Small cement, feed and powder packers keep asking us for a column-type bag palletizer, a machine that takes filled bags off a roller conveyor and stacks them on pallets. We'd build about 60 a year, each to order for one customer. Every line is laid out differently, so I want one machine that suits them all without being redrawn. It's a middle-priced product, and it has to run two shifts a day in dust.

Bags weigh up to 50 kg and measure up to 600 x 360 x 150 mm, and we need 400 an hour. The tool face must carry 100 kg, gripping gear included, and follow ISO 9409-1-125-6-M10, because customers swap tools. Bags wait on 60 mm rollers at 112 mm pitch, their tops 500 mm above the floor, with the gaps open from both sides and below. The bag places on a 1,200 x 1,000 pallet lie 1.2 to 1.9 m from the machine's turning centre. Conveyor and pallets may be spread over 270°. Full stacks are 1.7 m high with the pallet, and each bag should land within 20 mm of its place. The foot gets 900 mm square of concrete floor under a 3.4 m ceiling, and the machine must stay under 1.4 t for the customer's forklift. There's 380 V three-phase for 6.55 kW of motors, and air at 6 bar. It works inside a fence. If power or air fails, neither the arm nor a bag may drop.

We're a welding and sheet-metal shop with a small machine room. There's no money for moulds or casting patterns, and we have three fitters.

# The design

**Nine seconds a bag**

400 bags an hour leaves 9.0 s for each. The worst pose is 100 kg on the tool face at full reach. I set the reach at 2,100 mm, a little beyond the farthest bag place. I estimate 15 kg for whatever carries the tool and 152 kg for arm and carriage. The tilting moment at the slew axis is then 115 x 9.81 x 2.1 = 2.4 kN m, plus about 1.6 kN m from the arm itself, so 4 kN m in all.

The first choice is how the tool moves in and out. If the whole arm slid through the column, going from 1.9 to 1.2 m would push 0.7 m of tail out behind and accelerate the arm's own mass each time. I prefer a fixed boom with a trolley on it, which moves only 115 kg. The price is that the boom's tip always sweeps a radius of 2.3 m. At full reach the open claws sweep up to 2.6 m, and the fence must allow for that.

The boom is two S355 tubes, 50 x 150 x 4, with a 196 mm gap through which the wrist hangs. Together, with their rounded corners, they have I = 7.6 x 10⁶ mm⁴. The trolley's load acts 1,866 mm from the root and bends them 1,128 x 1,866³ / (3 x 210,000 x 7.6 x 10⁶) = 1.5 mm. With the boom's own weight the root moment is about 3.3 kN m, or 33 MPa. Stiffness decides the size here, not static strength.

**Lifting without holding the weight**

A ball screw is the obvious lift. At 800 mm/s even a 40 mm lead needs 1,200 rpm, and a screw with a 27 mm root over 2 m between simple bearings whips at about 820. A thicker one would do, but its nut would carry the whole load all day, in dust. I use two 12B roller chains over 26-tooth sprockets. They run to the carriage in front of the column and to a counterweight inside it. The full load on the carriage side is 267 kg and the counterweight is 198 kg, so the standing pull falls from 2.6 to 0.7 kN. Each chain breaks at 28.9 kN, so either one holds the boom alone with a factor of 11.

The counterweight sets the column's size. Its slabs are 268 mm wide and need 8 mm a side, which gives a 300 x 300 x 8 tube. At 4 kN m the tube sees about 6 MPa, even across the chains' window at its foot.

The lift motor gives 10 N m through 30:1 on a 79 mm sprocket radius, about 3.4 kN after losses. Accelerating 465 kg at 3 m/s² and carrying the imbalance takes 2.1 kN. The gearbox is the weak link. Its 380 N m equals 4.8 kN at the chain, while the motor can peak at 8 kN and a spring brake of 16 N m would hold 6.1 kN. So the drive's current is capped at 9 A, which is 12 N m at the motor and 360 at the gearbox. The brake has 10 N m: 10 x 30 / 0.079 = 3.8 kN, still five times the standing pull. I must still clear the rare power-failure stop with the gearbox's supplier.

The carriage runs on two size 30 profile rails. Its blocks stand only 250 mm apart, to keep the carriage short and save stroke. The moment about the rails, 3.5 kN m, puts 3.5 / 0.25 / 2 = 7 kN on each block, and I estimate 13 kN on the worst one when lift and swing accelerate together, against a rating of 47.3 kN. A wider spacing would be stiffer.

**Swinging it**

At full reach the payload alone has an inertia of 100 x 2.1² = 441 kg m². With boom, trolley and column I estimate 1,000. A 2.3 kW servo drives a 40:1 planetary reducer, whose 20-tooth pinion runs round the 100 teeth of a bought slewing ring. That is 200:1, 1,300 N m rated and 2,500 peak. The peak gives 2.5 rad/s², so full speed of 90°/s is reached in about 28°. Loaded one way and empty back, both at this pace, the root-mean-square torque at 400 cycles an hour is about 1,190 N m at full reach. That is inside the rating with little to spare; the slower loaded swing set below brings it to about 920. The ring takes 38 kN m of tilt against our 4. The reducer stands on a slotted plate, so a fitter can set the tooth play to 0.15 mm, which is 1.3 mm at full reach.

The range is 320°. A solid stop has to catch 1,000 x 1.57² / 2 = 1.2 kJ if the controls fail, and I size it for 1.3. That is only 5% more, on an estimated inertia that must be worked out piece by piece before release. It also counts on the drive being off by then: a motor still at peak torque would add up to 0.9 kJ, more than the buffer can take. So the slew's end switch doesn't only tell the controls: it drops a relay that holds itself and cuts the drive's torque directly. It does so 6.5° before the dog meets the lever, which is 72 ms at full speed. I estimate 50 ms for relay and drive, to be tested. A range of 330° would leave only 1.5°, or 17 ms. The relay itself must let go within 15 ms, also to be tested: its flag is a 10.5 mm screw head that passes the switch at 444 mm/s, so it's seen for 24 ms at most. A fixed stop with a buffer on each side would use up angle, so a dog under the ring meets one hinged lever that stands between two buffers and serves both directions.

**Trolley, wrist and claws**

The trolley has a 0.75 kW motor, a 10:1 reducer and an 8 mm pitch belt. That gives 500 N, against 345 N to accelerate 115 kg at 3 m/s². A full-speed swing at full reach throws the trolley outward with 115 x 2.1 x 1.57² = 595 N, but only for moments, and the drive's peak is 1,500. The wrist is an 80:1 strain wave unit with a hollow shaft, so air and signals go down the middle through a rotary union. Its motor stands beside it and drives through a short belt. Bag and gripper have an inertia of about 5 kg m², so reaching 220°/s in 0.4 s takes 5 x 3.84 / 0.4 = 48 N m, and the drive gives 70.

Suction cups would leak on woven or dusty bags, so I lift from below. Two claws, each with six tines at 112 mm pitch, swing in between the rollers. The gap is 52 mm and a tine is 30 wide, which leaves 11 mm a side. Half a bag at a tine's tip asks 250 N x 0.122 m = 31 N m, and a bag that leans on the claw in the hardest swing adds 370 N x 0.178 m = 66 N m. A 63 mm cylinder on a 60 mm effective crank gives 112 N m at 6 bar, but only 93 at 5, so the pressure must be watched.

Lengthwise only friction holds the bag. At full speed and reach it feels 5.2 m/s² outward, so the rubber strips on the tines need a friction coefficient of 0.53. If the bag lies askew while the arm is still accelerating, the two pulls add up to 7.4 m/s², which needs 0.75. Dusty bags may force a slower swing, and at 5 bar the claw's 93 N m fall short of 31 + 66 = 97. With a bag the controller therefore holds the arm to 64°/s and half the acceleration, which costs 0.7 s in 90°. The strips then need 0.38, but 0.50 when power fails and the slew's spring brake stops the arm at 2 rad/s², both to be tested with dusty bags. The claw needs 31 + 33 = 64 N m, and 31 + 44 = 75 in that stop. The stop buttons and the gate brake the arm no harder than that, which takes 35° from full speed.

These sums leave out the lift. Its brake can stop a rising load at about (3,800 + 680) / 465 = 9.6 m/s², which takes nearly all the bag's weight off the strips. So the controller must not swing a bag while it rises, a lock that isn't set yet.

**What our own shop makes**

At 60 a year nothing pays for a mould or pattern. Frames are mostly laser-cut S235 plate and sawn sections, welded, with rail and ring seats milled afterwards so that welding distortion is cut away. The column's rail seats are 2,380 mm long: if our machine room can't take them, they must be milled outside, which has to be settled first. Covers are bent DC01 sheet. The trolley's plates are aluminium, because the arm has to swing them. The tines and the claws' sides are stainless, because bags would rub paint off. Rails, ring, reducers, servos, chains and cylinders are bought.

The drives' cabinet stands outside the fence. Its cables plug into the drum under the ring, lie there in a loose coil that gives as the column turns, and rise through the ring. One cable chain follows the lift and a smaller one the trolley. Bellows close the lift rails against dust.

The base is welded and machined first, then come ring, table and column. The nuts and screws under the table are reached through a hatch in the drum. The counterweight goes in from above before the head plate. The boom is built on a bench and goes on with eight M12 screws and two dowels. Later, a threaded rod draws the chain idlers down by up to 30 mm to take up wear.

**Against the brief**

- Payload 100 kg and bags of 50 kg: met for the static load on boom, column, chains and slewing ring by the sums above. To be tested for the wrist's bearing in a fast swing and for the lift gearbox at a power-failure stop. I estimate the gripper at 49 kg, so with a full bag it uses 99 of the 100 kg and mustn't grow heavier. It has to be weighed, and the claws lightened if it tops 50. The tool face follows the standard. Its dowel hole is reamed to 10 H7, for which the 10.05 mm of the other dowel holes would be too wide, and the gripper's pin is an h8, because an m6 can jam in it.
- Bag size: met, with 410 mm between the tines' uprights and about 220 mm of height.
- Rollers at 500 mm: met, the tines' pads travel from 131 to 1,931 mm.
- 400 an hour: I reckon about 7.7 s a cycle with a swing of 90°; to be tested. Missed for a pallet 270° from the conveyor, where a cycle takes about 12.5 s. Can the conveyor always stand midway, within 135° of every pallet? That takes 7.7 + 0.5 + 0.7 = 8.9 s, too close to 9.0 to promise before the test.
- Places at 1.2 to 1.9 m: met, 750 to 2,100. Low down, the gripper must stay beyond 1,050 to clear the base.
- Spread of 270°: met, 320°.
- Stack of 1.7 m: met. The opening tines clear 1,893 mm at the top of the stroke.
- Landing within 20 mm: to be tested. Play and droop cost about 2 mm, but the claws must open above the neighbouring bags, so a bag falls some 190 mm.
- Foot: met, 800 mm square, and the rear enclosure turns within 430 mm of the centre. Height: met, 3,079 mm to the lift motor's plug.
- Mass: 1,265 kg estimated, inside 1.4 t; to be weighed.
- Power: met, 2.3 + 3.1 + 0.75 + 0.4 = 6.55 kW on 380 V. The two small drives run from one phase, so the supply needs a neutral.
- Nothing drops: spring brakes hold slew, lift and trolley. The valves keep their position and non-return inlets trap the air. To be tested, with leakage over time and with a dusty bag in mid-swing. If the claws sag, the cylinders need rod locks.
- Two shifts in dust: sealed bearings and bellows; to be tested. The life of rails, bearings and the boom's root welds isn't shown, and must be worked out from the load cycle before release.
- No moulds or patterns: met.
- Middle price: not costed. 60 a year from three fitters: not shown. Both need assembly hours, and the price needs part prices too.

**To do next**

The model that follows can't settle any of this, and all four hold up its release.

1. Try the loaded swing with dusty bags.
2. Clear the lift's power-failure stop with the gearbox's supplier.
3. Get the buyer's answer on the conveyor.
4. Time the slew's end relay and drive.

design.py (build123d, millimetres) builds the pieces and their assembly, and ends with product, the parts list, where each made piece names the folder of its shop programs. Its other words: bodies: what moves as one, the first standing still; joins: how the copies of a body hold; joints: a tree, each at 0 in the pose drawn; stops: copies that meet at the end of a range; loops: pins that close a linkage; couples: gears, screws, belts and cables; cables: drawn only; order: each copy with the way it comes from, and how far; show: about six seconds of the product at work; stands: false if it is held, hung or bolted down; mounted: what a wall, door or bench holds; slings: cloth or cord fast to two bodies; carries: the load of its use; yearly: how many are made in a year; spec: the ratings, loads, sizes and flows of such a product; drives: what moves each axis; tools: tool points with their payload; tolerances: datums, sizes and fits that matter, by piece. Part 1 of 6:

FILE: design.py
import math
from collections import namedtuple

from build123d import *


# Column bag palletizer: slew, lift, radial travel, wrist and two claws. The slew axis is z, the boom points to -x.
UP, DOWN, FRONT, BACK, NEAR, FAR = (0, 0, 1), (0, 0, -1), (-1, 0, 0), (1, 0, 0), (0, -1, 0), (0, 1, 0)
SIDES = (-1, 1)
STAND = (Align.CENTER, Align.CENTER, Align.MIN)
CUT = Mode.SUBTRACT
FIT = 0.02  # comes off a shaft or pilot that slides into its seat
LEAD, END_PLAY = 0.5, 0.2  # lead-in chamfer; float of a hub behind its washer
DOWEL_PRESS, DOWEL_SLIP, GLUE_GAP = 9.97, 10.05, 0.15  # the holes that grip a dowel and that slip over it; the play of a glued seat
TOOL_DOWEL = 10.01  # reamed to 10 H7 for the pins of the customers' tools; the gripper's own is an h8
SQUEEZE = 0.8  # a rubber grommet, plug or clamp is this much larger than its hole
CLEAR = {3: 3.4, 4: 4.5, 5: 5.5, 6: 6.6, 8: 9, 10: 11, 12: 13.5, 16: 17.5}  # clearance holes
PITCH = {3: 0.5, 4: 0.7, 5: 0.8, 6: 1, 8: 1.25, 10: 1.5, 12: 1.75, 16: 2}
CAP_HEAD = {3: 5.5, 4: 7, 5: 8.5, 6: 10, 8: 13, 10: 16, 12: 18, 16: 24}  # ISO 4762
BUTTON_HEAD = {4: (7.6, 2.2), 5: (9.5, 2.75), 6: (10.5, 3.3), 8: (14, 4.4)}  # ISO 7380
HEX_KEY = {3: 2.5, 4: 3, 5: 4, 6: 5, 8: 6, 10: 8, 12: 10, 16: 14}
SINK = {6: (11, 6.5), 10: (17.5, 10.5), 16: (26, 17)}  # counterbores
WASHER, LOCK_WASHER = (8.4, 16, 1.6), (13, 18, 1.5)  # ISO 7089 M8; serrated safety washer VS 12
HEAVY_WASHER = {8: (8.4, 21, 4), 12: (13, 30, 6)}  # DIN 7349
LARGE_WASHER = {8: (8.4, 24, 2), 16: (17, 50, 3)}  # ISO 7093
HEX_AF, HEX_HEAD_H = {6: 10, 8: 13, 12: 18, 16: 24}, {8: 5.3, 12: 7.5, 16: 10}  # ISO 4017
NUT_H, THIN_NUT_H = {8: 6.8, 12: 10.8, 16: 14.8}, 8  # ISO 4032; ISO 4035 M16 x 1.5
Key = namedtuple("Key", "w h length seat hub")  # DIN 6885 A, with the depths in shaft and hub
PINION_KEY, HEAD_KEY, PULLEY_KEY = Key(12, 8, 40, 5, 3.3), Key(10, 8, 50, 5, 3.3), Key(6, 6, 25, 3.5, 2.8)

SLEW_RANGE, LIFT_STROKE, WRIST_RANGE, CLAW_SWING = (-160, 160), (-275, 1525), (-360, 360), 45
REACH, REACH_MIN, REACH_MAX = 1590, 750, 2100  # with the lift below 0, the controller keeps the gripper beyond a radius of 1050, clear of the base
SWITCH_AT, OVERTRAVEL, BUFFER_GIVE = 5, 15, 22  # past each end of a working stroke come its limit switch and its buffers, which give so much at full speed
LIFT_RANGE = (LIFT_STROKE[0] - OVERTRAVEL, LIFT_STROKE[1] + OVERTRAVEL)
RADIAL_RANGE = (REACH_MIN - OVERTRAVEL - REACH, REACH_MAX + OVERTRAVEL - REACH)
BUFFER = (40, 60, 8, 9)  # diameter, height and stud

# Base
BASE_W, BASE_T, BASE_R = 800, 20, 30
BASE_OPENING = 200
ANCHOR_D, ANCHOR_MID, ANCHOR_CORNER = 18, 335, (355, 290)  # for M16 floor anchors
DRUM_D, DRUM_T = 580, 10
Inlet = namedtuple("Inlet", "azimuth z thread pitch")
MOTOR_AZIMUTHS = {"slew": 62, "lift": 73, "radial": 84, "wrist": 95}  # each motor has a power socket above an encoder socket
INLETS = {**{f"{axis} power": Inlet(azimuth, 195, 25, 1.5) for axis, azimuth in MOTOR_AZIMUTHS.items()},
          **{f"{axis} encoder": Inlet(azimuth, 130, 20, 1.5) for axis, azimuth in MOTOR_AZIMUTHS.items()},
          "control": Inlet(106, 195, 25, 1.5), "air": Inlet(119, 150, 13.157, 1.337)}  # air: G1/4
SEAT_TOP, SEAT_T, SEAT_BORE, SPIGOT = 292, 25, 400, 2
DRUM_H = SEAT_TOP - SEAT_T - BASE_T
GUSSET_T, GUSSET_EYE = 15, 35  # the eyes are for lashing
GUSSET = [(0, 34), (0, 261), (122, 261, 50), (142, 152, 30), (256, 140, 60), (256, 0), (168, 0), (168, 34, 15)]
GUSSET_EYES = [(80, 210), (206, 80)]
HOME_R, LIMIT_R, SLEW_SENSOR_AZIMUTH, SLEW_LIMIT, SENSOR_GAP = 266, 283, 25, 162, 1  # home and limit switch each run over flags of their own
HATCH, HATCH_AZIMUTH, HATCH_T = (34, 75, 205), 180, 2  # arc, bottom and top of the drum's service opening
HATCH_COVER, HATCH_SCREW_ARC = (44, 58, 222), 39

# Slew stop: 8.5 degrees past either end of the range, a dog under the ring meets a lever that stands between two buffers
DOG, DOG_FINGER, DOG_INSET = (40, 86, 25), (30, 65), 4
LEVER, LEVER_X, LEVER_PIVOT_Z, LEVER_SWING = (100, 30), 185, 45, 18  # at full swing a buffer has given 36 and taken 1.3 kJ: full speed, load and reach
LEVER_ZS, LEVER_HOLE, LEVER_LUG, LEVER_PLAY = (27, 258), 16.5, (15, 70, 45), 0.5
LEVER_PIN = LEVER[0] + 2 * (LEVER_PLAY + LEVER_LUG[0])
SLEW_BUFFER, SLEW_BUFFER_Z = (100, 100, 12, 18), 160
STOP_T, STOP_Y, STOP_XS, STOP_SHOULDER = 20, LEVER[1] / 2 + SLEW_BUFFER[1], (136, 175), 175

# Slewing ring and pinion
MODULE, RING_TEETH, PINION_TEETH, BACKLASH, ROOT_FILLET = 5, 100, 20, 0.15, 2.5
RING_Z, RING_H, RING_FACE, RING_RISE = SEAT_TOP - SPIGOT, 47, 40, 5
RING_SPIGOT, RING_RACE, RING_BORE, RING_BALL = 470, 384, 296, 18
RING_OUTER_PCD, RING_INNER_PCD, RING_BOLTS = 430, 343, 20
PINION_X = MODULE * (RING_TEETH + PINION_TEETH) / 2
PINION_Z, PINION_FACE, PINION_H, PINION_HUB, PINION_POCKET = 297, 42, 57, 68, (54, 14)
PINION_BORE = 39.97  # shrunk on the reducer's 40 k6 shaft, it carries 1000 N m without its key
REDUCER_PLATE, REDUCER_SCREW_PITCH, REDUCER_SLOT = (190, 190, 20), 156, 3  # the plate slides on its slots to set the backlash

# Turntable
TABLE_TOP, TABLE_T, TABLE_R, TAIL_X, TAIL_W = 365, 25, 292, 398, 292
TABLE_Z = TABLE_TOP - TABLE_T
TABLE_BOLT_AZIMUTHS = [quarter + side * 9 for quarter in (0, 90, 180, 270) for side in SIDES]
UNDER_BOLT_AZIMUTHS = [quarter + side * 27 for quarter in (0, 90, 180, 270) for side in SIDES]  # from below, into the table
FOOT_BOLT_AZIMUTHS = [quarter + 45 for quarter in (0, 90, 180, 270)]  # from below, through the table into the column's corners
RIM_T, RIM_Z, RIM_H, RIM_GAP = 8, 290, 80, 63
SLEW_LINES = {"slew power": (11, 36, 10), "slew encoder": (7, 22, 32), "control": (10, 18, 14), "earth": (5, 4, 30), "lift power": (11, 36, -10), "lift encoder": (7, 22, -6),
              "radial power": (7, 28, -26), "radial encoder": (7, 16, -20), "wrist power": (7, 14, -36), "wrist encoder": (7, 3, -28), "air": (6, 2, -42)}  # diameter and place in the table
COIL_R, COIL_Z = 170, 90  # the lines lie in the drum in a loose coil
SLEEVE_D, SLEEVE_WALL, SLEEVE_H, CABLE_CLAMP_T = 114, 4, 60, 20
NIPPLE_XY = (-79, -237)  # over the ring's teeth
LOCK_BOLT_XY, LOCK_BOLT_PARKED = (215, -170), 8  # without its nut the screw reaches 17 into the ring seat, and locks the slew for transport
LOCK_BOSS = (16.5, 30, 42)  # guides that screw to 6 above the ring seat
ACCESS_D, ACCESS_AZIMUTHS = 28, (70, 110)  # each screw of the outer ring comes under one of these holes

Servo = namedtuple("Servo", "frame flange pilot circle screw length brake cap shaft out")
SLEW_SERVO = Servo(130, 13, 110, 145, 8, 140, 40, 30, 22, 55)
LIFT_SERVO = Servo(130, 13, 110, 145, 8, 112, 30, 26, 22, 55)
RADIAL_SERVO = Servo(80, 8, 70, 90, 5, 90, 37, 22, 19, 35)
WRIST_SERVO = Servo(60, 7, 50, 70, 4, 95, 0, 25, 14, 30)
SERVO_PILOT_H = 3
Planetary = namedtuple("Planetary", "flange flange_t pilot pilot_h circle hole body length shaft over shoulder end end_screw key servo")
SLEW_GEAR = Planetary(185, 15, 130, 10, 165, 11, 140, 175, 40, 0.01, 31, 73.5, 16, PINION_KEY, SLEW_SERVO)  # the shaft ends short, so that its washer clamps the pinion
RADIAL_GEAR = Planetary(114, 12, 80, 4, 100, 6, 80, 96, 20, -FIT, 18, 54 + END_PLAY, 8, PULLEY_KEY, RADIAL_SERVO)
SLEW_RATIO, LIFT_RATIO, RADIAL_RATIO, WRIST_RATIO = 40, 30, 10, 80

# Column
COLUMN_W, COLUMN_WALL, COLUMN_R, COLUMN_TOP = 300, 8, 20, 2820
COLUMN_H, FACE = COLUMN_TOP - TABLE_TOP, COLUMN_W / 2
FOOT_WINDOW, SERVICE_WINDOW_H = (104, 230, 10), 110  # for the chains' return, and to reach the counterweight's keepers
FOOT_BLOCK, FOOT_DOWEL = (60, 25), 96
REAR_HOLE_D, REAR_HOLE_Z = 64, 415
REAR_LINES = ["lift 1", "slew encoder", "control", "slew power", "boom", "lift 2", "boom earth", "earth"]  # as they lie round that hole
VENT_ZS = (760, 2440)
DUCT, DUCT_X, DUCT_Z = (60, 40, 3), 100, (480, 2815)
DUCT_Y = COLUMN_WALL + DUCT[1] / 2 - FACE
OUTLET_D, OUTLET_X, OUTLET_Z = 38, 104, 1735
BAIL_D, BAIL_L, BAIL_OUT, BAIL_R, BAIL_X, BAIL_Z = 14, 146, 48, 21, 12, 2288
FLANGE_T, HEAD_T, HEAD_W, HEAD_X = 15, 20, 350, (-232, 170)
HEAD_Z = COLUMN_TOP + FLANGE_T
HEAD_TOP = HEAD_Z + HEAD_T
HEAD_SCREW_XY = [(x, side * 163) for side in SIDES for x in (-130, 0, 138)]
HEAD_OPENING, HEAD_CABLE_D, HEAD_LINES = (186, 66), 32, [(11, -5, 0), (7, 7, 0)]  # the lift motor's cables in their gland
SLING_XY = (-205, 155)  # the machine is slung from two eye bolts M16 in these holes of the head plate, above its centre of mass

# Profile rails and their pads
Rail = namedtuple("Rail", "w h waist pitch screw hole head sink top gap block_w body flange length steel along across thread deep")
LIFT_RAIL = Rail(28, 26, 20.5, 80, 8, 9, 14, 12, 42, 6, 90, 58, 16, 120.4, 93, 52, 72, 10, 16)
BOOM_RAIL = Rail(23, 22, 16.6, 60, 6, 7, 11, 9, 40, 5.5, 48, 48, 8, 84, 58, 35, 35, 6, 8)
Pad = namedtuple("Pad", "length w seat shoulder offset rail rail_length")
LIFT_PAD = Pad(2380, 50, 12, 3, 0, LIFT_RAIL, 2320)
BOOM_PAD = Pad(1650, 30, 10, 2, 0.5, BOOM_RAIL, 1650)
LIFT_RAIL_Y, LIFT_RAIL_Z, BOOM_RAIL_Y, BOOM_RAIL_X = 103, 1610, 118, -1387

# Lift drive: two ISO 606 12B-1 chains
CHAIN_PITCH, ROLLER_D, CHAIN_INNER, CHAIN_OUTER, CHAIN_PLATE, TOOTH_W = 19.05, 12.07, 11.68, 22.7, 16.13, 10.4  # the teeth have the width of their tapered flanks throughout
SPROCKET_TEETH, CHAIN_LINKS, SPROCKET_TIP, SPROCKET_HUB, CHAIN_Y = 26, 280, 169, 70, 19
SPROCKET_R = CHAIN_PITCH / 2 / math.sin(math.pi / SPROCKET_TEETH)
CHAIN_SPAN = (CHAIN_LINKS - SPROCKET_TEETH) / 2 * CHAIN_PITCH
MESH_PLAY, FLANK_ANGLE = 0.6, 25  # the play is between a wheel and the teeth or rollers that it doesn't drive
Pillow = namedtuple("Pillow", "bore h length width foot bolts slot hub body rim short long")
GRUB = {35: (8, 6), 20: (5, 5)}  # set screws of the bearing inserts, by bore
HEAD_PILLOW = Pillow(35, 47.6, 167, 48, 18, 127, 17, 45, 33, 46, 17.5, 25.4)  # UCP207
CLAW_PILLOW = Pillow(20, 70, 127, 40, 15, 95, 11, 32, 24, 29, 12.7, 18.3)  # UCPH204
PILLOW_Y, PACKER_T, SHAFT_X, SHAFT_Y = 57, 15, -98, (-84, 176)
SHAFT_Z = HEAD_TOP + PACKER_T + HEAD_PILLOW.h
IDLER_Z = SHAFT_Z - CHAIN_SPAN
GEARBOX, GEARBOX_Y, GEARBOX_OFFSET, GEARBOX_FACE = (124, 86, 122), 134, 70, 113  # it hangs on the shaft, and the torque arm keeps it from turning
GEARBOX_BELLY, GEARBOX_HOLES, GEARBOX_HOLE_DEEP = -60, 76, 19
TORQUE_ARM_T, TORQUE_EYE, BUSH = 10, (190, HEAD_Z + HEAD_T / 2 - SHAFT_Z), (30, 20, 16, 24)  # rubber bush: outer sleeve and its length, inner sleeve and its length
TORQUE_ARM = [(-52, -52, 10), (160, -99, 30), (216, -99, 22), (216, -46, 22), (80, -22, 30), (52, 52, 10), (-52, 52, 10)]
COVER_R, COVER_T, COVER_Y, COVER_FOOT, COVER_SCREW_YS = 100, 2, (-135, 86), 24, (-70, 40)
COVER_SCREW_X = COVER_R + 14
AXLE_D, AXLE_HALF, AXLE_COLLAR = 20, 32, (28, 12)
IDLER_BRACKET_T, IDLER_BRACKET_R, IDLER_BRACKET_H, IDLER_SCREW_Y, IDLER_SCREW_PITCH = 6, 8, 84, 62, 20
IDLER_TAKE_UP, TAKE_UP_ROD = (5, 30), 200  # up and down; 19 takes up a pair of links, which then come out
IDLER_SCREW_Z = IDLER_Z + (IDLER_TAKE_UP[0] - IDLER_TAKE_UP[1]) / 2
COMB_T, COMB_BACK, COMB_TIP, COMB_SEATS = 10, 26.5, 5.5, 5
KEEPER, KEEPER_Y, KEEPER_PITCH, KEEPER_REACH, KEEPER_POST_T = (8, 36, 80), 39, 50, 35, 12  # a plate for each chain, on two screws beside it
POST_AF, POST_XY, POST_STUD, POST_RELIEF = 30, (-179, 56), 16, (9.4, 4)
SENSOR, SENSOR_PITCH = (40, 18, 8), 14  # flat inductive switch; those of the lift see the carriage's keepers
BARREL = (75, 85)  # round inductive switch: length of its thread, and with its plug
FLAG, FLAG_HOLES, FLAG_EDGE = (38, 30, 2), 16, 7  # steel, for the switches that look at aluminium pieces
CLIP, CLIP_FOOT, CLIP_SCREW_Y, CLIP_LEAD, CLIP_PITCH = (12, 8, 7), 2, 9, 3, 300
LIFT_SENSOR_Y, LIFT_LEAD_Y, LIFT_LEAD_LANE, TABLE_CLIP_XS = 27, 68, 75.5, (-100, 60)  # the switches' leads run outside the chains, between idler bracket and rail pad
LIFT_CLIP_YZ = [(LIFT_LEAD_Y, 580)] + [(-LIFT_LEAD_Y, 580 + 310 * i) for i in range(7)]

# Counterweight
WEIGHT_Z = 456 + LIFT_RANGE[1] + BUFFER_GIVE  # with the lift's buffers squeezed, it still clears the head plate and the cables at the foot by 20 and more
SLAB_W, SLAB_T, SLABS, SLAB_NOTCH, SLAB_HOLE = 268, 70, 6, (64, -95), 14.5
LOWER_SLABS, SLAB_SLOT, SLAB_SLOT_END, SLAB_WINDOW = 3, 104, 30, (86, 86)  # the lower slabs are open to the front for idlers and keepers
WEIGHT_FOOT_T, WEIGHT_CAP_T, WEIGHT_EYE_Y = 20, 20, 60  # it is hoisted by two eye bolts M12 in the cap
PROP_YZ = (62, WEIGHT_Z - 11)  # a bar of 25 through the column carries it while the chains are off
WEIGHT_H = WEIGHT_FOOT_T + SLABS * SLAB_T + WEIGHT_CAP_T
TIE_ROD_XY = [(x, side * y) for x, y in ((-80, 80), (85, 45)) for side in SIDES]
GUIDE_D, GUIDE_PLAY, GUIDE_X, GUIDE_Y, GUIDE_H = 25, 0.4, 20, 108, 2488
SHOE, SHOE_PITCH, SHOE_HOLE, SHOE_SLEEVE = (84, 46, 12), 62, 9.5, (9, 15, 1.5)
HANGER = (16, 96, 195)
HANGER_X = SHAFT_X + SPROCKET_R + COMB_BACK
WEIGHT_COMB_Z = SHAFT_Z - 39 * CHAIN_PITCH

# Carriage and bellows
CARRIAGE_X, CARRIAGE_Z = -(FACE + LIFT_PAD.seat + LIFT_RAIL.top), 975
CARRIAGE, BLOCK_SPAN, STRIKER_T, STRIKER_DEEP = (15, 300, 410), 250, 16, 53
BLOCK_SEAT, BLOCK_SEAT_Y, BLOCK_SEAT_R, SEAT_STEP = 110, 50, 25, 0.5
CARRIAGE_COMB_Z = SHAFT_Z - 102 * CHAIN_PITCH
LIFT_SENSOR_YZ = [(-side * LIFT_SENSOR_Y, round(CARRIAGE_COMB_Z + end + side * (KEEPER[2] / 2 + SWITCH_AT))) for side, end in zip(SIDES, LIFT_STROKE)]
CARRIAGE_ENDS = [CARRIAGE_Z + side * (CARRIAGE[2] / 2 + STRIKER_T) for side in SIDES]
POST_H = CARRIAGE_ENDS[0] + LIFT_RANGE[0] - TABLE_TOP - BUFFER[1]
BELLOWS_X, BELLOWS_W, BELLOWS_WING, BELLOWS_SKIN, BELLOWS_FRAME = -224, 298, 58, 0.4, 2
BELLOWS_FOLDS, BELLOWS_FLANK = 44, 24.5  # each bellows runs from 99 to 1929, nine tenths of its fabric, and closes to 75
UPPER_BELLOWS, LOWER_BELLOWS = HEAD_Z - CARRIAGE_ENDS[1], CARRIAGE_ENDS[0] - TABLE_TOP

# Boom
ROOT_X, ROOT_T, BOOM_Z, BOOM_W = CARRIAGE_X - CARRIAGE[0], 15, 885, 296
ROOT_BOLT_YZ = [(side * y, z) for side in SIDES for y, z in ((70, 920), (103, 1100), (70, 1158), (110, 1158))]
ROOT_DOWEL_YZ = [(side * 45, 1040) for side in SIDES]
BEAM, BEAM_R = (50, 150, 4), 8
BEAM_X, BEAM_Y, BEAM_TOP = (-2292, ROOT_X - ROOT_T), (BOOM_W - BEAM[0]) / 2, BOOM_Z + BEAM[1]
GAP_W = BOOM_W - 2 * BEAM[0]
BOOM_END_W = BOOM_W - 2  # root and tip plate stand clear of the hood, whose sides spring over the beams
WEB_T, WEB_Y, TIP_T, TIE_T = 8, 132, 8, 12
WEB = [(0, 0), (-14, 0), (-14, 46, 12), (-58, 46, 12), (-58, 0), (-324, 0), (-324, 8), (-226, 13, 30), (-174, 115), (0, 115)]
TIP_WEB = [(0, 0), (72, 0), (72, 95, 5), (0, 95)]
SHELF_Z, SHELF_T, DRIVE_PLATE_L, TIP_SHELF_L, SHELF_NOTCH = 1110, 10, 130, 80, (40, 46)  # the notch takes the cable chain's loop
TIE_H, TIE_BUFFER_Y, TIE_BUFFER_Z = BEAM[1] - BEAM_R, 60, 13  # each tie carries two buffers, which meet the wrist plate's edge
HOOD_T, HOOD_R, HOOD_X, HOOD_Z, HOOD_CHAMFER = 1.5, 3, (-2312, -222), (928, 1187), 28
HOOD_SCREW_XS, HOOD_SCREW_Z = [-316 - 468 * i for i in range(5)], 940
HOOD_HOLE, HOOD_SLIT, HOOD_SLOT = (-272, 1060), 20, 3  # the hood slides forward off its cables, through the slit
RADIAL_SENSOR_Z, RADIAL_LEAD_Z = 1005, 1021

# Radial and wrist belts
Belt = namedtuple("Belt", "pitch teeth span width tooth land back play")
BOOM_BELT, WRIST_BELT = Belt(8, 32, 1900, 30, 2.9, 0.69, 1.55, MESH_PLAY), Belt(5, 40, 110, 15, 1.7, 0.57, 1.1, 0.15)  # HTD 8M, 5M
PULLEY_X, BELT_Y, BELT_Z, PULLEY_H, WRIST_PULLEY_H = -340, 16, 1146, 36, 22
BELT_IDLER_X = PULLEY_X - BOOM_BELT.span
BELT_R = BOOM_BELT.pitch * BOOM_BELT.teeth / (2 * math.pi)
STUB_FOOT, TENSION_BLOCK, TENSION_BACK = (40, 8), (48, 30, 20), 16
CLAMP, CLAMP_X, CLAMP_SCREWS, CLAMP_POST_T = (66, 14, 54), 2, (46, 42), 12

# Trolley and wrist, along x from the wrist axis
TROLLEY_X, TROLLEY_W, TROLLEY_T, TROLLEY_BLOCK_XS = (-80, 165), 290, 15, (-35, 115)
TROLLEY_Z = BEAM_TOP + BOOM_PAD.seat + BOOM_RAIL.top
TROLLEY_TOP = TROLLEY_Z + TROLLEY_T
TROLLEY_WINDOW = (95, 0, 104, 60)
RADIAL_SENSOR_XS = (TROLLEY_X[1] - REACH_MIN + SWITCH_AT, -700, TROLLEY_X[0] - REACH_MAX - SWITCH_AT)
RADIAL_CLIP_XS = [RADIAL_SENSOR_XS[2] + CLIP_PITCH * (i + 0.4) for i in range(5)]
TIE_XS = (TROLLEY_X[1] - REACH - RADIAL_RANGE[0] + BUFFER[1], TROLLEY_X[0] - REACH - RADIAL_RANGE[1] - BUFFER[1])
CHEEK_T, CHEEK_Y, CHEEK_SCREW_XS, WRIST_PLATE_T = 12, 79, (-62, 42, 150), 20
CHEEK_H = TROLLEY_Z - BOOM_Z - WRIST_PLATE_T
MOTOR_PLATE, MOTOR_PLATE_Z, MOTOR_PLATE_PITCH = (80, 2 * CHEEK_Y - CHEEK_T, 10), 948, 50
CHEEK_SLOT, CHEEK_SLOT_Z = 4, MOTOR_PLATE_Z + MOTOR_PLATE[2] / 2 - BOOM_Z - WRIST_PLATE_T
WAVE_FLANGE, WAVE_BODY, WAVE_OUTPUT, WAVE_INPUT = (147, 11), (115, 32.5), (97, 25), (54, 39.5)  # size 32, hollow: diameter, length from the seat
WAVE_PCD, WAVE_OUTPUT_PCD, WAVE_INPUT_PCD, WAVE_BORE = 132, 72, 45, 36
WRIST_PULLEY_Z = BOOM_Z + WAVE_INPUT[1]
WRIST_SENSOR_R, WRIST_FLAG_R, WRIST_SENSOR_AZIMUTH = 86, 68, -45
CHEEK_FLAG_XS, CHEEK_FLAG_Z = (TROLLEY_X[0] + FLAG[1] / 2, TROLLEY_X[1] - FLAG[1] / 2), RADIAL_SENSOR_Z - 21
TOOL_D, TOOL_PCD, TOOL_RECESS, TOOL_H, TOOL_RIM, TOOL_SINK = 160, 125, (80, 8), 41, (106, 2), (9, 28)  # ISO 9409-1-125-6-M10
TOOL_Z = BOOM_Z - WAVE_OUTPUT[1] - TOOL_H
GUARD_TUBE, CENTRING_RING = (32, 3, 150), (70, 9, 56)
UNION_Z = TOOL_Z + TOOL_RECESS[1] + 3 + GUARD_TUBE[2]  # the rotary union stands on the guard tube, and hangs from the trolley plate
UNION_D, UNION_H, UNION_COLLAR, UNION_EARS, UNION_SCREW_PITCH = 56, TROLLEY_Z - UNION_Z, (46, 16), (80, 16, 8), 68

# Cable chains
LINK, LINK_H, LINK_W, LINK_Y, LINK_WALL, LINK_RIM, PIVOT_D = 68, 56, 90, -203, 1.4, 9, 22
LOOP_XS, LOOP_Z, LINKS, FIRST_PIVOT_Z, END_LINK_H, END_LINK_T, END_PIN = (-210, 110), 805, 24, 1679, 32, 7, (8, 12)
LOOP_R = (LOOP_XS[1] - LOOP_XS[0]) / 2
LOOP_TOPS = (2 * LOOP_Z + LINKS * LINK - FIRST_PIVOT_Z - math.pi * LOOP_R + END_PIN[1], FIRST_PIVOT_Z + END_PIN[1])
CHAIN_LINES = ["radial power", "radial encoder", "wrist power", "wrist encoder", "boom", "air", "boom earth"]
CORE_D, CORE_YS, RELIEF_DROP = 7, [11 * (i - 3) for i in range(len(CHAIN_LINES))], 20
BRACKET_T, BRACKET_X, BRACKET_Z, BRACKET_CUT, BRACKET_FOOT = 3, 77, (1641, 1770), (28, 39), 30
BRACKET_SCREW_XZ = [(57, z) for z in (1655, 1677, 1755)]
BOX_T, BOX_X, BOX_Z, BOX_SCREW_ZS = 2, -300, (1025, 1083), (1040, 1056)
BOX_PLAN, BRACKET_PLAN = [(x + LINK_H / 2 + t - left, LINK_W / 2 + 4 + t - LINK_Y - FACE) for x, left, t in zip(LOOP_XS, (BOX_X, BRACKET_X), (BOX_T, BRACKET_T))]
LINK_SCREW_YS, LINK_SCREW_DROPS = (-22, 22), (8, 24)
SMALL_LINK, SMALL_LINK_H, SMALL_LINK_W, SMALL_LOOP_R, TRAY_Y = 20, 18, 34, 55, -52  # its lower run passes under the trolley plate, its upper run over it
SMALL_FIXED_X, SMALL_LOOP_X, SMALL_SCREW_Y, TOW_X = -1440, -1908, 8, 12
TRAY, TRAY_X, TRAY_SLOT = (30, 20, 2), (TIE_XS[1] - TIE_T, TIE_XS[0] + TIE_T), (100, 20)  # a tube: the cables run inside it to the chain's fixed end
TRAY_Z, TRAY_SLOT_X = BOOM_Z + TIE_H + TRAY[1], SMALL_FIXED_X + 90
SMALL_LOOP_Z = TRAY_Z + SMALL_LINK_H / 2 + SMALL_LOOP_R
TOW_T, TOW_W, TOW_Y, TOW_FOOT = 3, 36, -76, 26

# Gripper, from the wrist axis
GRIP_PLATE = (340, 280, 10)
GRIP_Z = TOOL_Z - GRIP_PLATE[2]
PROFILE, PROFILE_X, PROFILE_SCREW_YS, PROFILE_CAP_T, PROFILE_CORE = (40, 600, 80), 150, (-110, 0, 110), 4, 6.8
GROOVE_W, GROOVE_LIP, GROOVE_DEEP = 8.2, 4.5, 12.2  # slot 8
CLAW_Y, CLAW_Z = 175, GRIP_Z - PROFILE[2] - CLAW_PILLOW.h
CLAW_SHAFT_D, CLAW_SHAFT_L, JOURNAL_L, ARM_T, ARM_X, HUB_R = 25, 340, 34, 20, 112, 22
ARM = [(22, 22, 21), (-30, 22, 40), (-75, -35, 50), (-75, -224, 6), (-50, -224, 6), (-50, -48, 30), (-26, -22, 10), (22, -22, 21)]
BAR, BAR_Y, BAR_ZS = (590, 10, 25), -50, (-98, -202)
SIDE_PLATE_T, SIDE_PLATE_Z, SIDE_PLATE_L, SIDE_PLATE_SEAM = 2, (-214, -79), 224, 2  # four sections to a claw
SIDE_HOLE_XS, SIDE_HOLES = [36 + 72 * i for i in range(4)], ((12, -155), (CLEAR[6], -91))  # two rows: diameter and height
TINE_W, TINE_T, TINE_R, TINE_Z, TINE_L, TINE_XS = 30, 8, 12, (-264, -84), 160, [112 * (i - 2.5) for i in range(6)]
TINE_PAD, TINE_PAD_Y = (25, 120, 3), 26  # rubber, so that the bag stays put while the boom swings
CRANK_R, CRANK_T, CRANK_X, PIN_D = 65, 15, 65, 16
PIN_HOLE, HUB_BORE = PIN_D + 0.05, CLAW_SHAFT_D + 0.2
CYLINDER_BORE, CYLINDER_W, CYLINDER_L, CYLINDER_EYE, CYLINDER_NOSE, CYLINDER_ROD = 63, 75, 171, 32, 37, 20  # ISO 15552
FORK_W, FORK_GAP, FORK_L, ROD_OUT, ROD_THREAD = 32, 16, 64, 49.9, 32
REAR_FORK_W, REAR_FORK_GAP, LUG_T = 51, 21, 20  # ISO 15552 AB6
CRANK_PIN = (-CRANK_R * math.sin(math.radians(CLAW_SWING / 2)), CRANK_R * math.cos(math.radians(CLAW_SWING / 2)))
CYLINDER_SPAN = CYLINDER_EYE + CYLINDER_L + CYLINDER_NOSE + ROD_OUT + THIN_NUT_H + FORK_L
CYLINDER_Y, CYLINDER_Z = CRANK_PIN[0] - CLAW_Y + CYLINDER_SPAN, CLAW_Z + CRANK_PIN[1]
VALVE, VALVE_X, VALVE_HOLES = (35, 67, 22), 97, [(-13, -11), (-13, 11)]

# Enclosure
SHELL_T, SHELL_BACK, SHELL_Z, SHELL_STEP = 2, 403, 293, 262
ROOF_Z, ROOF_KNEE, ROOF_SLOPE = 865, 220, 28
SHELL_SCREW_X, SHELL_SCREW_ZS = 180, (417, 717)
LOUVRE_W, LOUVRE_ROWS, LOUVRE_PITCH = 6, 4, 60
LOUVRES = [(324, 701, 3, 43, 48), (321, 671, 2, 52, 58)]  # top row's centre, slots in it, their length and pitch

# Panel and interface board
PANEL_T, PANEL_GAP, PANEL_Z, PANEL_FLANGE = 4, 6, (395, 850), 40
PANEL_X = FACE + PANEL_GAP + PANEL_T
PANEL_SCREW_YZ = [(side * y, z) for side in SIDES for y, z in ((112, 420), (112, 836))]
BOARD, BOARD_YZ, BOARD_HOLES, STANDOFF_H = (180, 50, 1.6), (0, 805), [(u, v, 0) for u in (-80, 0, 80) for v in (-7, 19)], 10
BOARD_TERMINALS, TERMINAL_V = {"control": -52, "boom": -2, "lift 1": 27, "lift 2": 42, "slew 1": 57, "slew 2": 72}, -19  # all along its lower edge
BOARD_LINES = {name: {"control": SLEW_LINES["control"][0], "boom": CORE_D}.get(name, 4) for name in BOARD_TERMINALS}
DUST_COVER, DUST_WALL, EAR, EAR_T, ENTRY_H = (200, 80, 40), 2.5, 16, 4, 16
EARTH_STUDS = {"base": ((-240, 50, BASE_T), UP), "table": ((200, -120, TABLE_TOP), UP), "panel": ((PANEL_X, -130, 780), BACK), "enclosure": ((240, SHELL_T - FACE, 826), FAR),
               "boom": ((BEAM_X[1], -70, 990), FRONT), "cabinet": ((-80, 350, BASE_T), UP)}
EARTH_LOOP_XZ = (200, 590)  # where the enclosure's earth wire drops, and how far


# Features that many pieces share

def facing(point, way, x=None):
    """The place at a point whose z runs along way."""
    return Plane(point, x_dir=x, z_dir=way).location


def polar(r, azimuth, z=0):
    return r * math.cos(math.radians(azimuth)), r * math.sin(math.radians(azimuth)), z


def bolt_circle(d, count, z=0, start=0):
    return [polar(d / 2, start + 360 * i / count, z) for i in range(count)]


def grid(a, b, z=0):
    return [(i * a / 2, j * b / 2, z) for i in SIDES for j in SIDES]


def about(width, middle=0):
    return middle - width / 2, middle + width / 2


def block(x, y, z, mode=Mode.ADD):
    """A box between two values on each axis."""
    with Locations((min(x), min(y), min(z))):
        Box(abs(x[1] - x[0]), abs(y[1] - y[0]), abs(z[1] - z[0]), align=Align.MIN, mode=mode)


def bosses(points, way, d, length, mode=Mode.ADD):
    with Locations(*[facing(point, way) for point in points]):
        Cylinder(d / 2, length, align=STAND, mode=mode)


def holes(points, way, d, depth):
    bosses(points, way, d, depth, CUT)


def disc(d, z0, z1, mode=Mode.ADD):
    bosses([(0, 0, min(z0, z1))], UP, d, abs(z1 - z0), mode)


def hexagon(across, z0, z1):
    with BuildPart() as prism:
        with BuildSketch(Plane.XY.offset(z0)):
            RegularPolygon(across / 2, 6, major_radius=False)
        extrude(amount=z1 - z0)
    add(prism.part)


def sunk_holes(points, way, screw, depth):
    holes(points, way, CLEAR[screw], depth)
    holes(points, way, *SINK[screw])


def outline(*corners):
    """A polygon; a third number rounds its corner."""
    with BuildSketch() as shape:
        Polygon(*[corner[:2] for corner in corners], align=None)
        for corner in corners:
            if len(corner) == 3:
                fillet(shape.vertices().sort_by_distance((*corner[:2], 0))[0], corner[2])
    return shape.sketch


def bent(t, r, *corners):
    """The section of a sheet of thickness t along the corners of its middle line, bent at the inside radius r."""
    points = [Vector(corner) for corner in corners]
    runs = [(b - a).normalized() for a, b in zip(points, points[1:])]
    skins = {side: [] for side in SIDES}
    for point, before, after in zip(points, runs[:1] + runs, runs + runs[-1:]):
        mitre = Vector(UP).cross(before + after) * (t / 2 / (1 + before.dot(after)))
        turn = before.cross(after).Z
        for side in SIDES:
            corner = point + mitre * side
            skins[side].append((corner.X, corner.Y) if abs(turn) < 1e-6 else (corner.X, corner.Y, r if turn * side > 0 else r + t))
    return outline(*skins[-1], *reversed(skins[1]))


def turned(*corners):
    """A solid of revolution about z through corners (diameter, z)."""
    with BuildPart() as solid:
        with BuildSketch(Plane.XZ):
            Polygon(*[(d / 2, z) for d, z in corners], align=None)
        revolve(axis=Axis.Z)
    return solid.part


def key_shape(key, play=0):
    """A DIN 6885 A key that lies along z with its underside on x = 0."""
    with BuildPart() as solid:
        with BuildSketch(Plane.YZ):
            SlotOverall(key.length + play, key.w + play, rotation=90)
        extrude(amount=key.h)
    return solid.part


def key_seats(key, shaft, zs):
    with Locations(*[(shaft / 2 - key.seat, 0, z) for z in zs]):
        add(key_shape(key), mode=CUT)


def keyway(key, bore, z):
    block((0, bore / 2 + key.hub), about(key.w), z, CUT)


def gear_outline(teeth, thinner, start):
    """Involute teeth at 20 degrees, the first at the azimuth start."""
    pitch_r = MODULE * teeth / 2
    base_r, root_r, tip_r = pitch_r * math.cos(math.radians(20)), pitch_r - 1.25 * MODULE, pitch_r + MODULE

    def half(r):
        roll = [math.tan(math.acos(min(1, base_r / radius))) for radius in (pitch_r, r)]
        return math.degrees((math.pi * MODULE - 2 * thinner) / 4 / pitch_r + roll[0] - math.atan(roll[0]) - roll[1] + math.atan(roll[1]))

    low = max(base_r, root_r)
    radii = [low + (tip_r - low) * (i / 5) ** 1.5 for i in range(6)]
    with BuildSketch() as wheel:
        with BuildLine():
            for tooth in range(teeth):
                at = start + 360 * tooth / teeth
                for side in SIDES:
                    Spline(*[polar(r, at + side * half(r)) for r in radii])
                    if low > root_r:
                        Line(polar(root_r, at + side * half(low)), polar(low, at + side * half(low)))
                RadiusArc(polar(tip_r, at - half(tip_r)), polar(tip_r, at + half(tip_r)), -tip_r)
                RadiusArc(polar(root_r, at + half(low)), polar(root_r, at + 360 / teeth - half(low)), -root_r)
        make_face()
    return wheel.sketch


def on_loop(step, pitch, teeth, span, r):
    """The point so many pitches along a loop over two like wheels, at x = 0 and x = span; r is its distance from their axes."""
    straight = span / pitch
    step %= 2 * straight + teeth
    second = step >= straight + teeth / 2
    step -= second * (straight + teeth / 2)
    x, y, _ = polar(r, -90 + 360 * max(0, step - straight) / teeth)
    x += min(step, straight) * pitch
    return (span - x, -y) if second else (x, y)


# Standard parts

def make_cap_screw(d, length):
    with BuildPart() as screw:
        head = CAP_HEAD[d]
        add(turned((0, -length), (0.85 * d, -length), (d, 0.075 * d - length), (d, 0), (head, 0), (head, 0.9 * d), (head - 0.2 * d, d), (0, d)))
        with BuildSketch(Plane.XY.offset(d)):
            RegularPolygon(HEX_KEY[d] / 2, 6, major_radius=False)
        extrude(amount=-0.55 * d, mode=CUT)
    return screw.part


def make_button_screw(d, length):
    head, high = BUTTON_HEAD[d]
    with BuildPart() as screw:
        add(turned((0, -length), (0.85 * d, -length), (d, 0.075 * d - length), (d, 0), (head, 0), (head, 0.2 * high), (0.8 * head, 0.7 * high), (0.5 * head, high), (0, high)))
        with BuildSketch(Plane.XY.offset(high)):
            RegularPolygon(0.3 * d, 6, major_radius=False)
        extrude(amount=-0.6 * high, mode=CUT)
    return screw.part


def make_set_screw(d, length):
    with BuildPart() as screw:
        add(turned((0, -length), (0.6 * d, -length), (d, 0.2 * d - length), (d, 0), (0, 0)))
        with BuildSketch():
            RegularPolygon(d / 4, 6, major_radius=False)
        extrude(amount=-0.5 * d, mode=CUT)
    return screw.part


def make_ring(bore, d, length):  # washers and spacers
    with BuildPart() as ring:
        disc(d, 0, length)
        disc(bore, 0, length, CUT)
    return ring.part


def make_nut(d, high):
    with BuildPart() as nut:
        hexagon(HEX_AF[d], 0, high)
        disc(d, 0, high, CUT)
    return nut.part


def make_hex_screw(d, length):
    with BuildPart() as screw:
        add(turned((0, -length), (0.85 * d, -length), (d, 0.075 * d - length), (d, 0), (0, 0)))
        hexagon(HEX_AF[d], 0, HEX_HEAD_H[d])
    return screw.part


def make_earth_stud():  # M6 flanged weld stud, with a ring lug and a toothed washer between two nuts
    with BuildPart() as stud:
        disc(14, 0, 1)
        disc(6, 0, 16)
        disc(12, 6, 7)
        disc(11, 7, 8)
        for z in (1, 8):
            hexagon(HEX_AF[6], z, z + 5)
    return stud.part


def make_cable_clip():  # its lead runs along x, beside its screw
    long, wide, high = CLIP
    with BuildPart() as clip:
        Box(long, wide, high, align=STAND)
        block(about(long), (0, CLIP_SCREW_Y + 5), (0, CLIP_FOOT))
        holes([(-long, 0, CLIP_LEAD)], BACK, 4, 2 * long)
        holes([(0, CLIP_SCREW_Y, 0)], UP, CLEAR[4], CLIP_FOOT)
    return clip.part


def make_dowel(d, length):
    return turned((0, 0), (d - 1, 0), (d, 1), (d, length - 1), (d - 1, length), (0, length))


def make_threaded_rod(d, length):
    with BuildPart() as rod:
        disc(d, -length, 0)
    return rod.part


def make_buffer(d, high, stud_d, stud_length):
    with BuildPart() as buffer:
        disc(d, 0, high)
        fillet(buffer.edges().sort_by(Axis.Z)[-1], 3)
        disc(stud_d, -stud_length, 0)
    return buffer.part


def make_slew_buffer():
    d, high, thread, deep = SLEW_BUFFER
    with BuildPart() as buffer:
        disc(d, 0, high)
        fillet(buffer.edges().sort_by(Axis.Z)[-1], 6)
        disc(thread, 0, deep, CUT)
    return buffer.part


def make_grease_nipple():  # DIN 71412 A
    with BuildPart() as nipple:
        add(turned((0, -5), (6, -5), (6, 0), (4.5, 0), (4.5, 5.5), (6.5, 7), (6.5, 8), (4, 10), (0, 10)))
        with BuildSketch():
            RegularPolygon(3.5, 6, major_radius=False)
        extrude(amount=3)
    return nipple.part


def make_barrel_sensor():  # M12 x 1, its sensing face on z = 0
    with BuildPart() as sensor:
        disc(12, 0, BARREL[0])
        disc(9, *BARREL)
    return sensor.part


def make_sensor_nut():
    with BuildPart() as nut:
        with BuildSketch():
            RegularPolygon(8.5, 6, major_radius=False)
            Circle(6, mode=CUT)
        extrude(amount=4)
    return nut.part


def make_flat_sensor():
    with BuildPart() as sensor:
        Box(*SENSOR, align=STAND)
        chamfer(sensor.edges().filter_by(Axis.Z), 1.5)
        for d, depth in ((CLEAR[4], SENSOR[2]), (8, 4.5)):
            holes([(side * SENSOR_PITCH / 2, 0, SENSOR[2]) for side in SIDES], DOWN, d, depth)
    return sensor.part


def make_socket(thread, pins):  # circular panel socket with a keyed insert
    with BuildPart() as socket:
        with BuildSketch():
            RegularPolygon(thread / 2 + 4, 6, major_radius=False)
        extrude(amount=6)
        disc(thread, -DRUM_T - 2, 0)
        disc(thread + 4, 6, 30)
        disc(thread - 2, 14, 30, CUT)
        block((thread / 2 - 3, thread / 2), about(3), (14, 30))
        bosses(bolt_circle(thread / 2, pins, 14), UP, min(2, thread / pins / 1.5), 12)
    return socket.part


def make_grommet(hole):
    return make_flanged_sleeve(hole - 5, hole + SQUEEZE, COLUMN_WALL + DUCT[2], hole + 8, 2)


def make_access_plug():
    return turned((0, -10), (ACCESS_D - 1, -10), (ACCESS_D + SQUEEZE, -8), (ACCESS_D + SQUEEZE, 0), (ACCESS_D + 6, 0), (ACCESS_D + 5, 2), (0, 2))


def make_gland():  # M32 x 1.5
    with BuildPart() as gland:
        with BuildSketch():
            RegularPolygon(18, 6, major_radius=False)
        extrude(amount=6)
        disc(HEAD_CABLE_D, -12, 0)
        disc(HEAD_CABLE_D + 3, 6, 24)
        fillet(gland.edges().sort_by(Axis.Z)[-1], 4)
        for d, x, y in HEAD_LINES:
            holes([(x, y, -12)], UP, d, 36)
    return gland.part


def make_cable_clamp():
    with BuildPart() as clamp:
        disc(SLEEVE_D - 2 * SLEEVE_WALL + SQUEEZE, 0, CABLE_CLAMP_T)
        disc(SLEEVE_D, -3, 0)
        for d, x, y in SLEW_LINES.values():
            holes([(x, y, -3)], UP, d, CABLE_CLAMP_T + 3)
    return clamp.part


def make_air_unit():  # filter and regulator with gauge, dump valve and pressure switch, on a G1/4 nipple
    with BuildPart() as unit:
        disc(INLETS["air"].thread, -DRUM_T - 2, 0)
        disc(19, 0, 12)
        block(about(42), about(42), (12, 54))
        bosses([(-21, 0, 33)], FRONT, 36, 75)
        bosses([(21, 0, 33)], BACK, 30, 45)
        bosses([(0, 21, 33)], FAR, 36, 16)
        block(about(30), (-46, -21), (18, 48))
        bosses([(0, -34, 48)], UP, 12, 14)  # the plug of valve and switch
        disc(16, 54, 70)
        disc(8, -DRUM_T - 2, 70, CUT)
    return unit.part


# Base

def make_base_plate():
    corners = [(i * x, j * y) for x, y in (ANCHOR_CORNER, ANCHOR_CORNER[::-1]) for i in SIDES for j in SIDES]
    with BuildPart() as plate:
        with BuildSketch():
            RectangleRounded(BASE_W, BASE_W, BASE_R)
            Circle(BASE_OPENING / 2, mode=CUT)
            with Locations(*corners, *bolt_circle(2 * ANCHOR_MID, 4)):
                Circle(ANCHOR_D / 2, mode=CUT)
        extrude(amount=BASE_T)
    return plate.part


def shell_sector(r, t, arc, z0, z1):
    """A part of a ring wall from the radius r outward, about the hatch's azimuth."""
    with BuildPart() as sector:
        with BuildSketch(Plane.XZ.rotated((0, 0, HATCH_AZIMUTH - arc / 2))):
            with Locations((r, z0)):
                Rectangle(t, z1 - z0, align=Align.MIN)
        revolve(axis=Axis.Z, revolution_arc=arc)
    return sector.part


def hatch_screws(r, z=0):
    """Place on the radius r and way inward of each screw, from the height z."""
    return [(polar(r, azimuth, height - z), polar(-1, azimuth)) for azimuth in about(HATCH_SCREW_ARC, HATCH_AZIMUTH) for height in HATCH[1:]]


def make_hatch():
    with BuildPart() as hatch:
        add(shell_sector(DRUM_D / 2, HATCH_T, *HATCH_COVER))
        for point, way in hatch_screws(DRUM_D / 2 + HATCH_T):
            holes([point], way, CLEAR[6], 2 * HATCH_T)
    return hatch.part


def make_drum():
    with BuildPart() as drum:
        with BuildSketch():
            Circle(DRUM_D / 2)
            Circle(DRUM_D / 2 - DRUM_T, mode=CUT)
        extrude(amount=DRUM_H)
        for azimuth, z, thread, _ in INLETS.values():
            holes([polar(DRUM_D / 2, azimuth, z - BASE_T)], polar(-1, azimuth), thread, 2 * DRUM_T)
        add(shell_sector(DRUM_D / 2 - 2 * DRUM_T, 3 * DRUM_T, HATCH[0], HATCH[1] - BASE_T, HATCH[2] - BASE_T), mode=CUT)
        for point, way in hatch_screws(DRUM_D / 2, BASE_T):
            holes([point], way, 5, 2 * DRUM_T)
    return drum.part


SLEW_FLAGS = [polar(HOME_R, SLEW_SENSOR_AZIMUTH)] + [polar(LIMIT_R, side * SLEW_LIMIT - SLEW_SENSOR_AZIMUTH) for side in SIDES]
SLEW_SENSORS = [polar(LIMIT_R, -SLEW_SENSOR_AZIMUTH), polar(HOME_R, SLEW_SENSOR_AZIMUTH)]


def make_ring_seat():
    with BuildPart() as seat:
        disc(DRUM_D, 0, SEAT_T)
        disc(SEAT_BORE, 0, SEAT_T, CUT)
        disc(RING_SPIGOT, SEAT_T - SPIGOT, SEAT_T, CUT)
        holes(bolt_circle(RING_OUTER_PCD, RING_BOLTS), UP, 16, SEAT_T)
        holes(SLEW_FLAGS, UP, 6, SEAT_T)
        holes([(*LOCK_BOLT_XY, 0)], UP, CLEAR[16], SEAT_T)
    return seat.part


def make_gusset():
    with BuildPart() as gusset:
        with BuildSketch(Plane.XZ):
            add(outline(*GUSSET))
            with Locations(*GUSSET_EYES):
                Circle(GUSSET_EYE / 2, mode=CUT)
        extrude(amount=GUSSET_T / 2, both=True)
    return gusset.part


def make_stop_block():  # backs a buffer, between base plate, drum and ring seat
    (low, high), wall = STOP_XS, round(math.sqrt((DRUM_D / 2 - DRUM_T) ** 2 - (STOP_Y + STOP_T) ** 2), 1)
    with BuildPart() as stop:
        with BuildSketch(Plane.XZ):
            add(outline((low, 0), (wall, 0), (wall, DRUM_H), (high, DRUM_H), (low, STOP_SHOULDER, 20)))
        extrude(amount=STOP_T / 2, both=True)
        holes([(LEVER_X, -STOP_T / 2, SLEW_BUFFER_Z - BASE_T)], FAR, CLEAR[SLEW_BUFFER[2]], STOP_T)
    return stop.part


def make_stop_lever():  # it swings about x
    with BuildPart() as lever:
        block(about(LEVER[0]), about(LEVER[1]), [z - LEVER_PIVOT_Z for z in LEVER_ZS])
        holes([(-LEVER[0] / 2, 0, 0)], BACK, LEVER_HOLE, LEVER[0])
    return lever.part


def make_lever_lug():
    (t, wide, high), foot = LEVER_LUG, BASE_T - LEVER_PIVOT_Z
    with BuildPart() as lug:
        with BuildSketch(Plane.YZ):
            add(outline((-wide / 2, foot), (wide / 2, foot), (wide / 4, foot + high, 15), (-wide / 4, foot + high, 15)))
            Circle(LEVER_HOLE / 2, mode=CUT)
        extrude(amount=t / 2, both=True)
    return lug.part


def ring_bolts(azimuths, z=0):
    return [polar(RING_INNER_PCD / 2, azimuth, z) for azimuth in azimuths]


def make_stop_dog():  # it seats under the inner ring on z = 0, and is the nut of two table screws
    (deep, long, t), (wide, drop) = DOG, DOG_FINGER
    with BuildPart() as dog:
        block(about(deep), about(long), (-t, 0))
        block(about(deep), about(wide), (-drop, 0))
        holes([(-DOG_INSET, y, 0) for _, y, _ in ring_bolts(TABLE_BOLT_AZIMUTHS[:2])], DOWN, 16, t)
    return dog.part


def make_slewing_ring_outer():
    with BuildPart() as ring:
        with BuildSketch(Plane.XY.offset(RING_H - RING_FACE)):
            add(gear_outline(RING_TEETH, 0, 180 / RING_TEETH))
        extrude(amount=RING_FACE)
        disc(RING_SPIGOT - 0.1, 0, RING_H - RING_FACE)
        disc(RING_RACE + 0.1, 0, RING_H, CUT)
        with Locations((0, 0, RING_H / 2)):
            Torus(RING_RACE / 2, RING_BALL / 2 + 0.05, mode=CUT)
        sunk_holes(bolt_circle(RING_OUTER_PCD, RING_BOLTS, RING_H), DOWN, 16, RING_H)
    return ring.part


def make_slewing_ring_inner():  # the row of balls is drawn as a bead
    with BuildPart() as ring:
        disc(RING_RACE - 0.1, RING_RISE, RING_RISE + RING_H)
        with Locations((0, 0, RING_H / 2)):
            Torus(RING_RACE / 2, RING_BALL / 2)
        disc(RING_BORE, 0, 2 * RING_H, CUT)
        holes(bolt_circle(RING_INNER_PCD, RING_BOLTS, 0, 180 / RING_BOLTS), UP, CLEAR[16], 2 * RING_H)
    return ring.part


# Servos and planetary reducers: the mounting face on z = 0, the shaft along +z, the plugs toward +x

def servo_flat(servo):
    return (servo.circle - CAP_HEAD[servo.screw]) / 2 - 1


def servo_body(servo, z0, z1):
    with BuildPart() as body:
        with BuildSketch(Plane.XY.offset(z0)):
            RegularPolygon(servo_flat(servo), 8, major_radius=False, rotation=22.5)
        extrude(amount=z1 - z0)
    return body.part


def servo_plug(servo, z, scale):
    d = servo.frame * scale
    block((0.3 * servo.frame, servo.frame / 2 + 2), about(d + 2), about(d + 2, z))
    bosses([(servo.frame / 2, 0, z)], BACK, d, servo.frame / 5)


def servo_key(servo, z, play=0):
    block((0, servo.shaft / 2 + 2.4 + play), about(5 if servo.shaft < 17 else 6), z, CUT if play else Mode.ADD)

def make_servo_stator(servo):
    with BuildPart() as stator:
        with BuildSketch():
            RectangleRounded(servo.frame, servo.frame, servo.frame / 12)
        extrude(amount=-servo.flange)
        add(servo_body(servo, -servo.length, -servo.flange))
        disc(servo.pilot - FIT, 0, SERVO_PILOT_H)
        servo_plug(servo, -0.8 * servo.length, 0.22)
        block(about(0.24 * servo.frame), (0, -servo_flat(servo) - 0.5), about(0.33 * servo.frame, -0.55 * servo.length))  # rating plate
        disc(0.55 * servo.frame + 1, 8 - servo.length, -servo.flange - 4, CUT)
        disc(servo.shaft + 0.05, -servo.length, SERVO_PILOT_H, CUT)
        holes(bolt_circle(servo.circle, 4, 0, 45), DOWN, CLEAR[servo.screw], servo.flange)
    return stator.part


def make_servo_rotor(servo):
    with BuildPart() as rotor:
        disc(servo.shaft - FIT, -servo.length - servo.brake - 8, servo.out)
        chamfer(rotor.edges().sort_by(Axis.Z)[-1], LEAD)
        disc(0.55 * servo.frame, 8.1 - servo.length, -servo.flange - 4.1)
        servo_key(servo, (0.4 * servo.out, servo.out - 2))
    return rotor.part


def make_servo_brake(servo):
    with BuildPart() as brake:
        add(servo_body(servo, -servo.length - servo.brake, -servo.length))
        chamfer(brake.faces().sort_by(Axis.Z)[0].edges(), 2)
        disc(servo.shaft + 1, -servo.length - servo.brake, -servo.length, CUT)
    return brake.part


def make_servo_encoder(servo):
    top = -servo.length - servo.brake
    with BuildPart() as encoder:
        disc(0.8 * servo.frame, top - servo.cap, top)
        fillet(encoder.edges().sort_by(Axis.Z)[0], 3)
        servo_plug(servo, top - servo.cap / 2, 0.16)
        disc(servo.shaft + 1, top - 9, top, CUT)
    return encoder.part


def make_planetary_housing(gear):
    servo = gear.servo
    with BuildPart() as housing:
        with BuildSketch(Plane.XY.offset(-gear.length)):
            RectangleRounded(servo.frame, servo.frame, servo.frame / 12)
        extrude(amount=2.5 * servo.screw)
        disc(gear.body, -gear.length + 2.5 * servo.screw, 0)
        disc(gear.flange, -gear.flange_t, 0)
        disc(gear.pilot - FIT, 0, gear.pilot_h)
        disc(1.4 * gear.shaft + 0.05, -gear.length, gear.pilot_h, CUT)
        disc(0.7 * gear.body + 1, -gear.length / 2, -gear.flange_t, CUT)
        disc(servo.shaft + 16.05, -gear.length, -gear.length / 2, CUT)
        disc(servo.pilot, -gear.length, SERVO_PILOT_H + 1 - gear.length, CUT)
        holes(bolt_circle(gear.circle, 4), DOWN, gear.hole, gear.flange_t)
        holes(bolt_circle(servo.circle, 4, -gear.length, 45), UP, servo.screw, 2 * servo.screw)
    return housing.part


def make_planetary_output(gear):
    with BuildPart() as output:
        disc(gear.shaft + gear.over, gear.shoulder, gear.end)
        chamfer(output.edges().sort_by(Axis.Z)[-1], LEAD)
        disc(1.4 * gear.shaft, -gear.flange_t - 0.1, gear.shoulder)
        disc(0.7 * gear.body, 10.2 - gear.length / 2, -gear.flange_t - 0.1)
        key_seats(gear.key, gear.shaft, [(gear.shoulder + gear.end) / 2])
        holes([(0, 0, gear.end)], DOWN, gear.end_screw, 2.2 * gear.end_screw)
    return output.part


def make_planetary_input(gear):
    servo, mouth = gear.servo, 6 - gear.length
    with BuildPart() as sun:
        disc(servo.shaft + 16, mouth, 0.1 - gear.length / 2)
        disc(0.55 * gear.body, 0.1 - gear.length / 2, 10.1 - gear.length / 2)
        disc(servo.shaft, mouth, servo.out + 1 - gear.length, CUT)
        servo_key(servo, (mouth, servo.out - gear.length), 0.2)
    return sun.part


# Turntable

def reducer_plate_screws(z):
    return [(PINION_X + x, y, z) for x, y, _ in grid(REDUCER_SCREW_PITCH, REDUCER_SCREW_PITCH)]
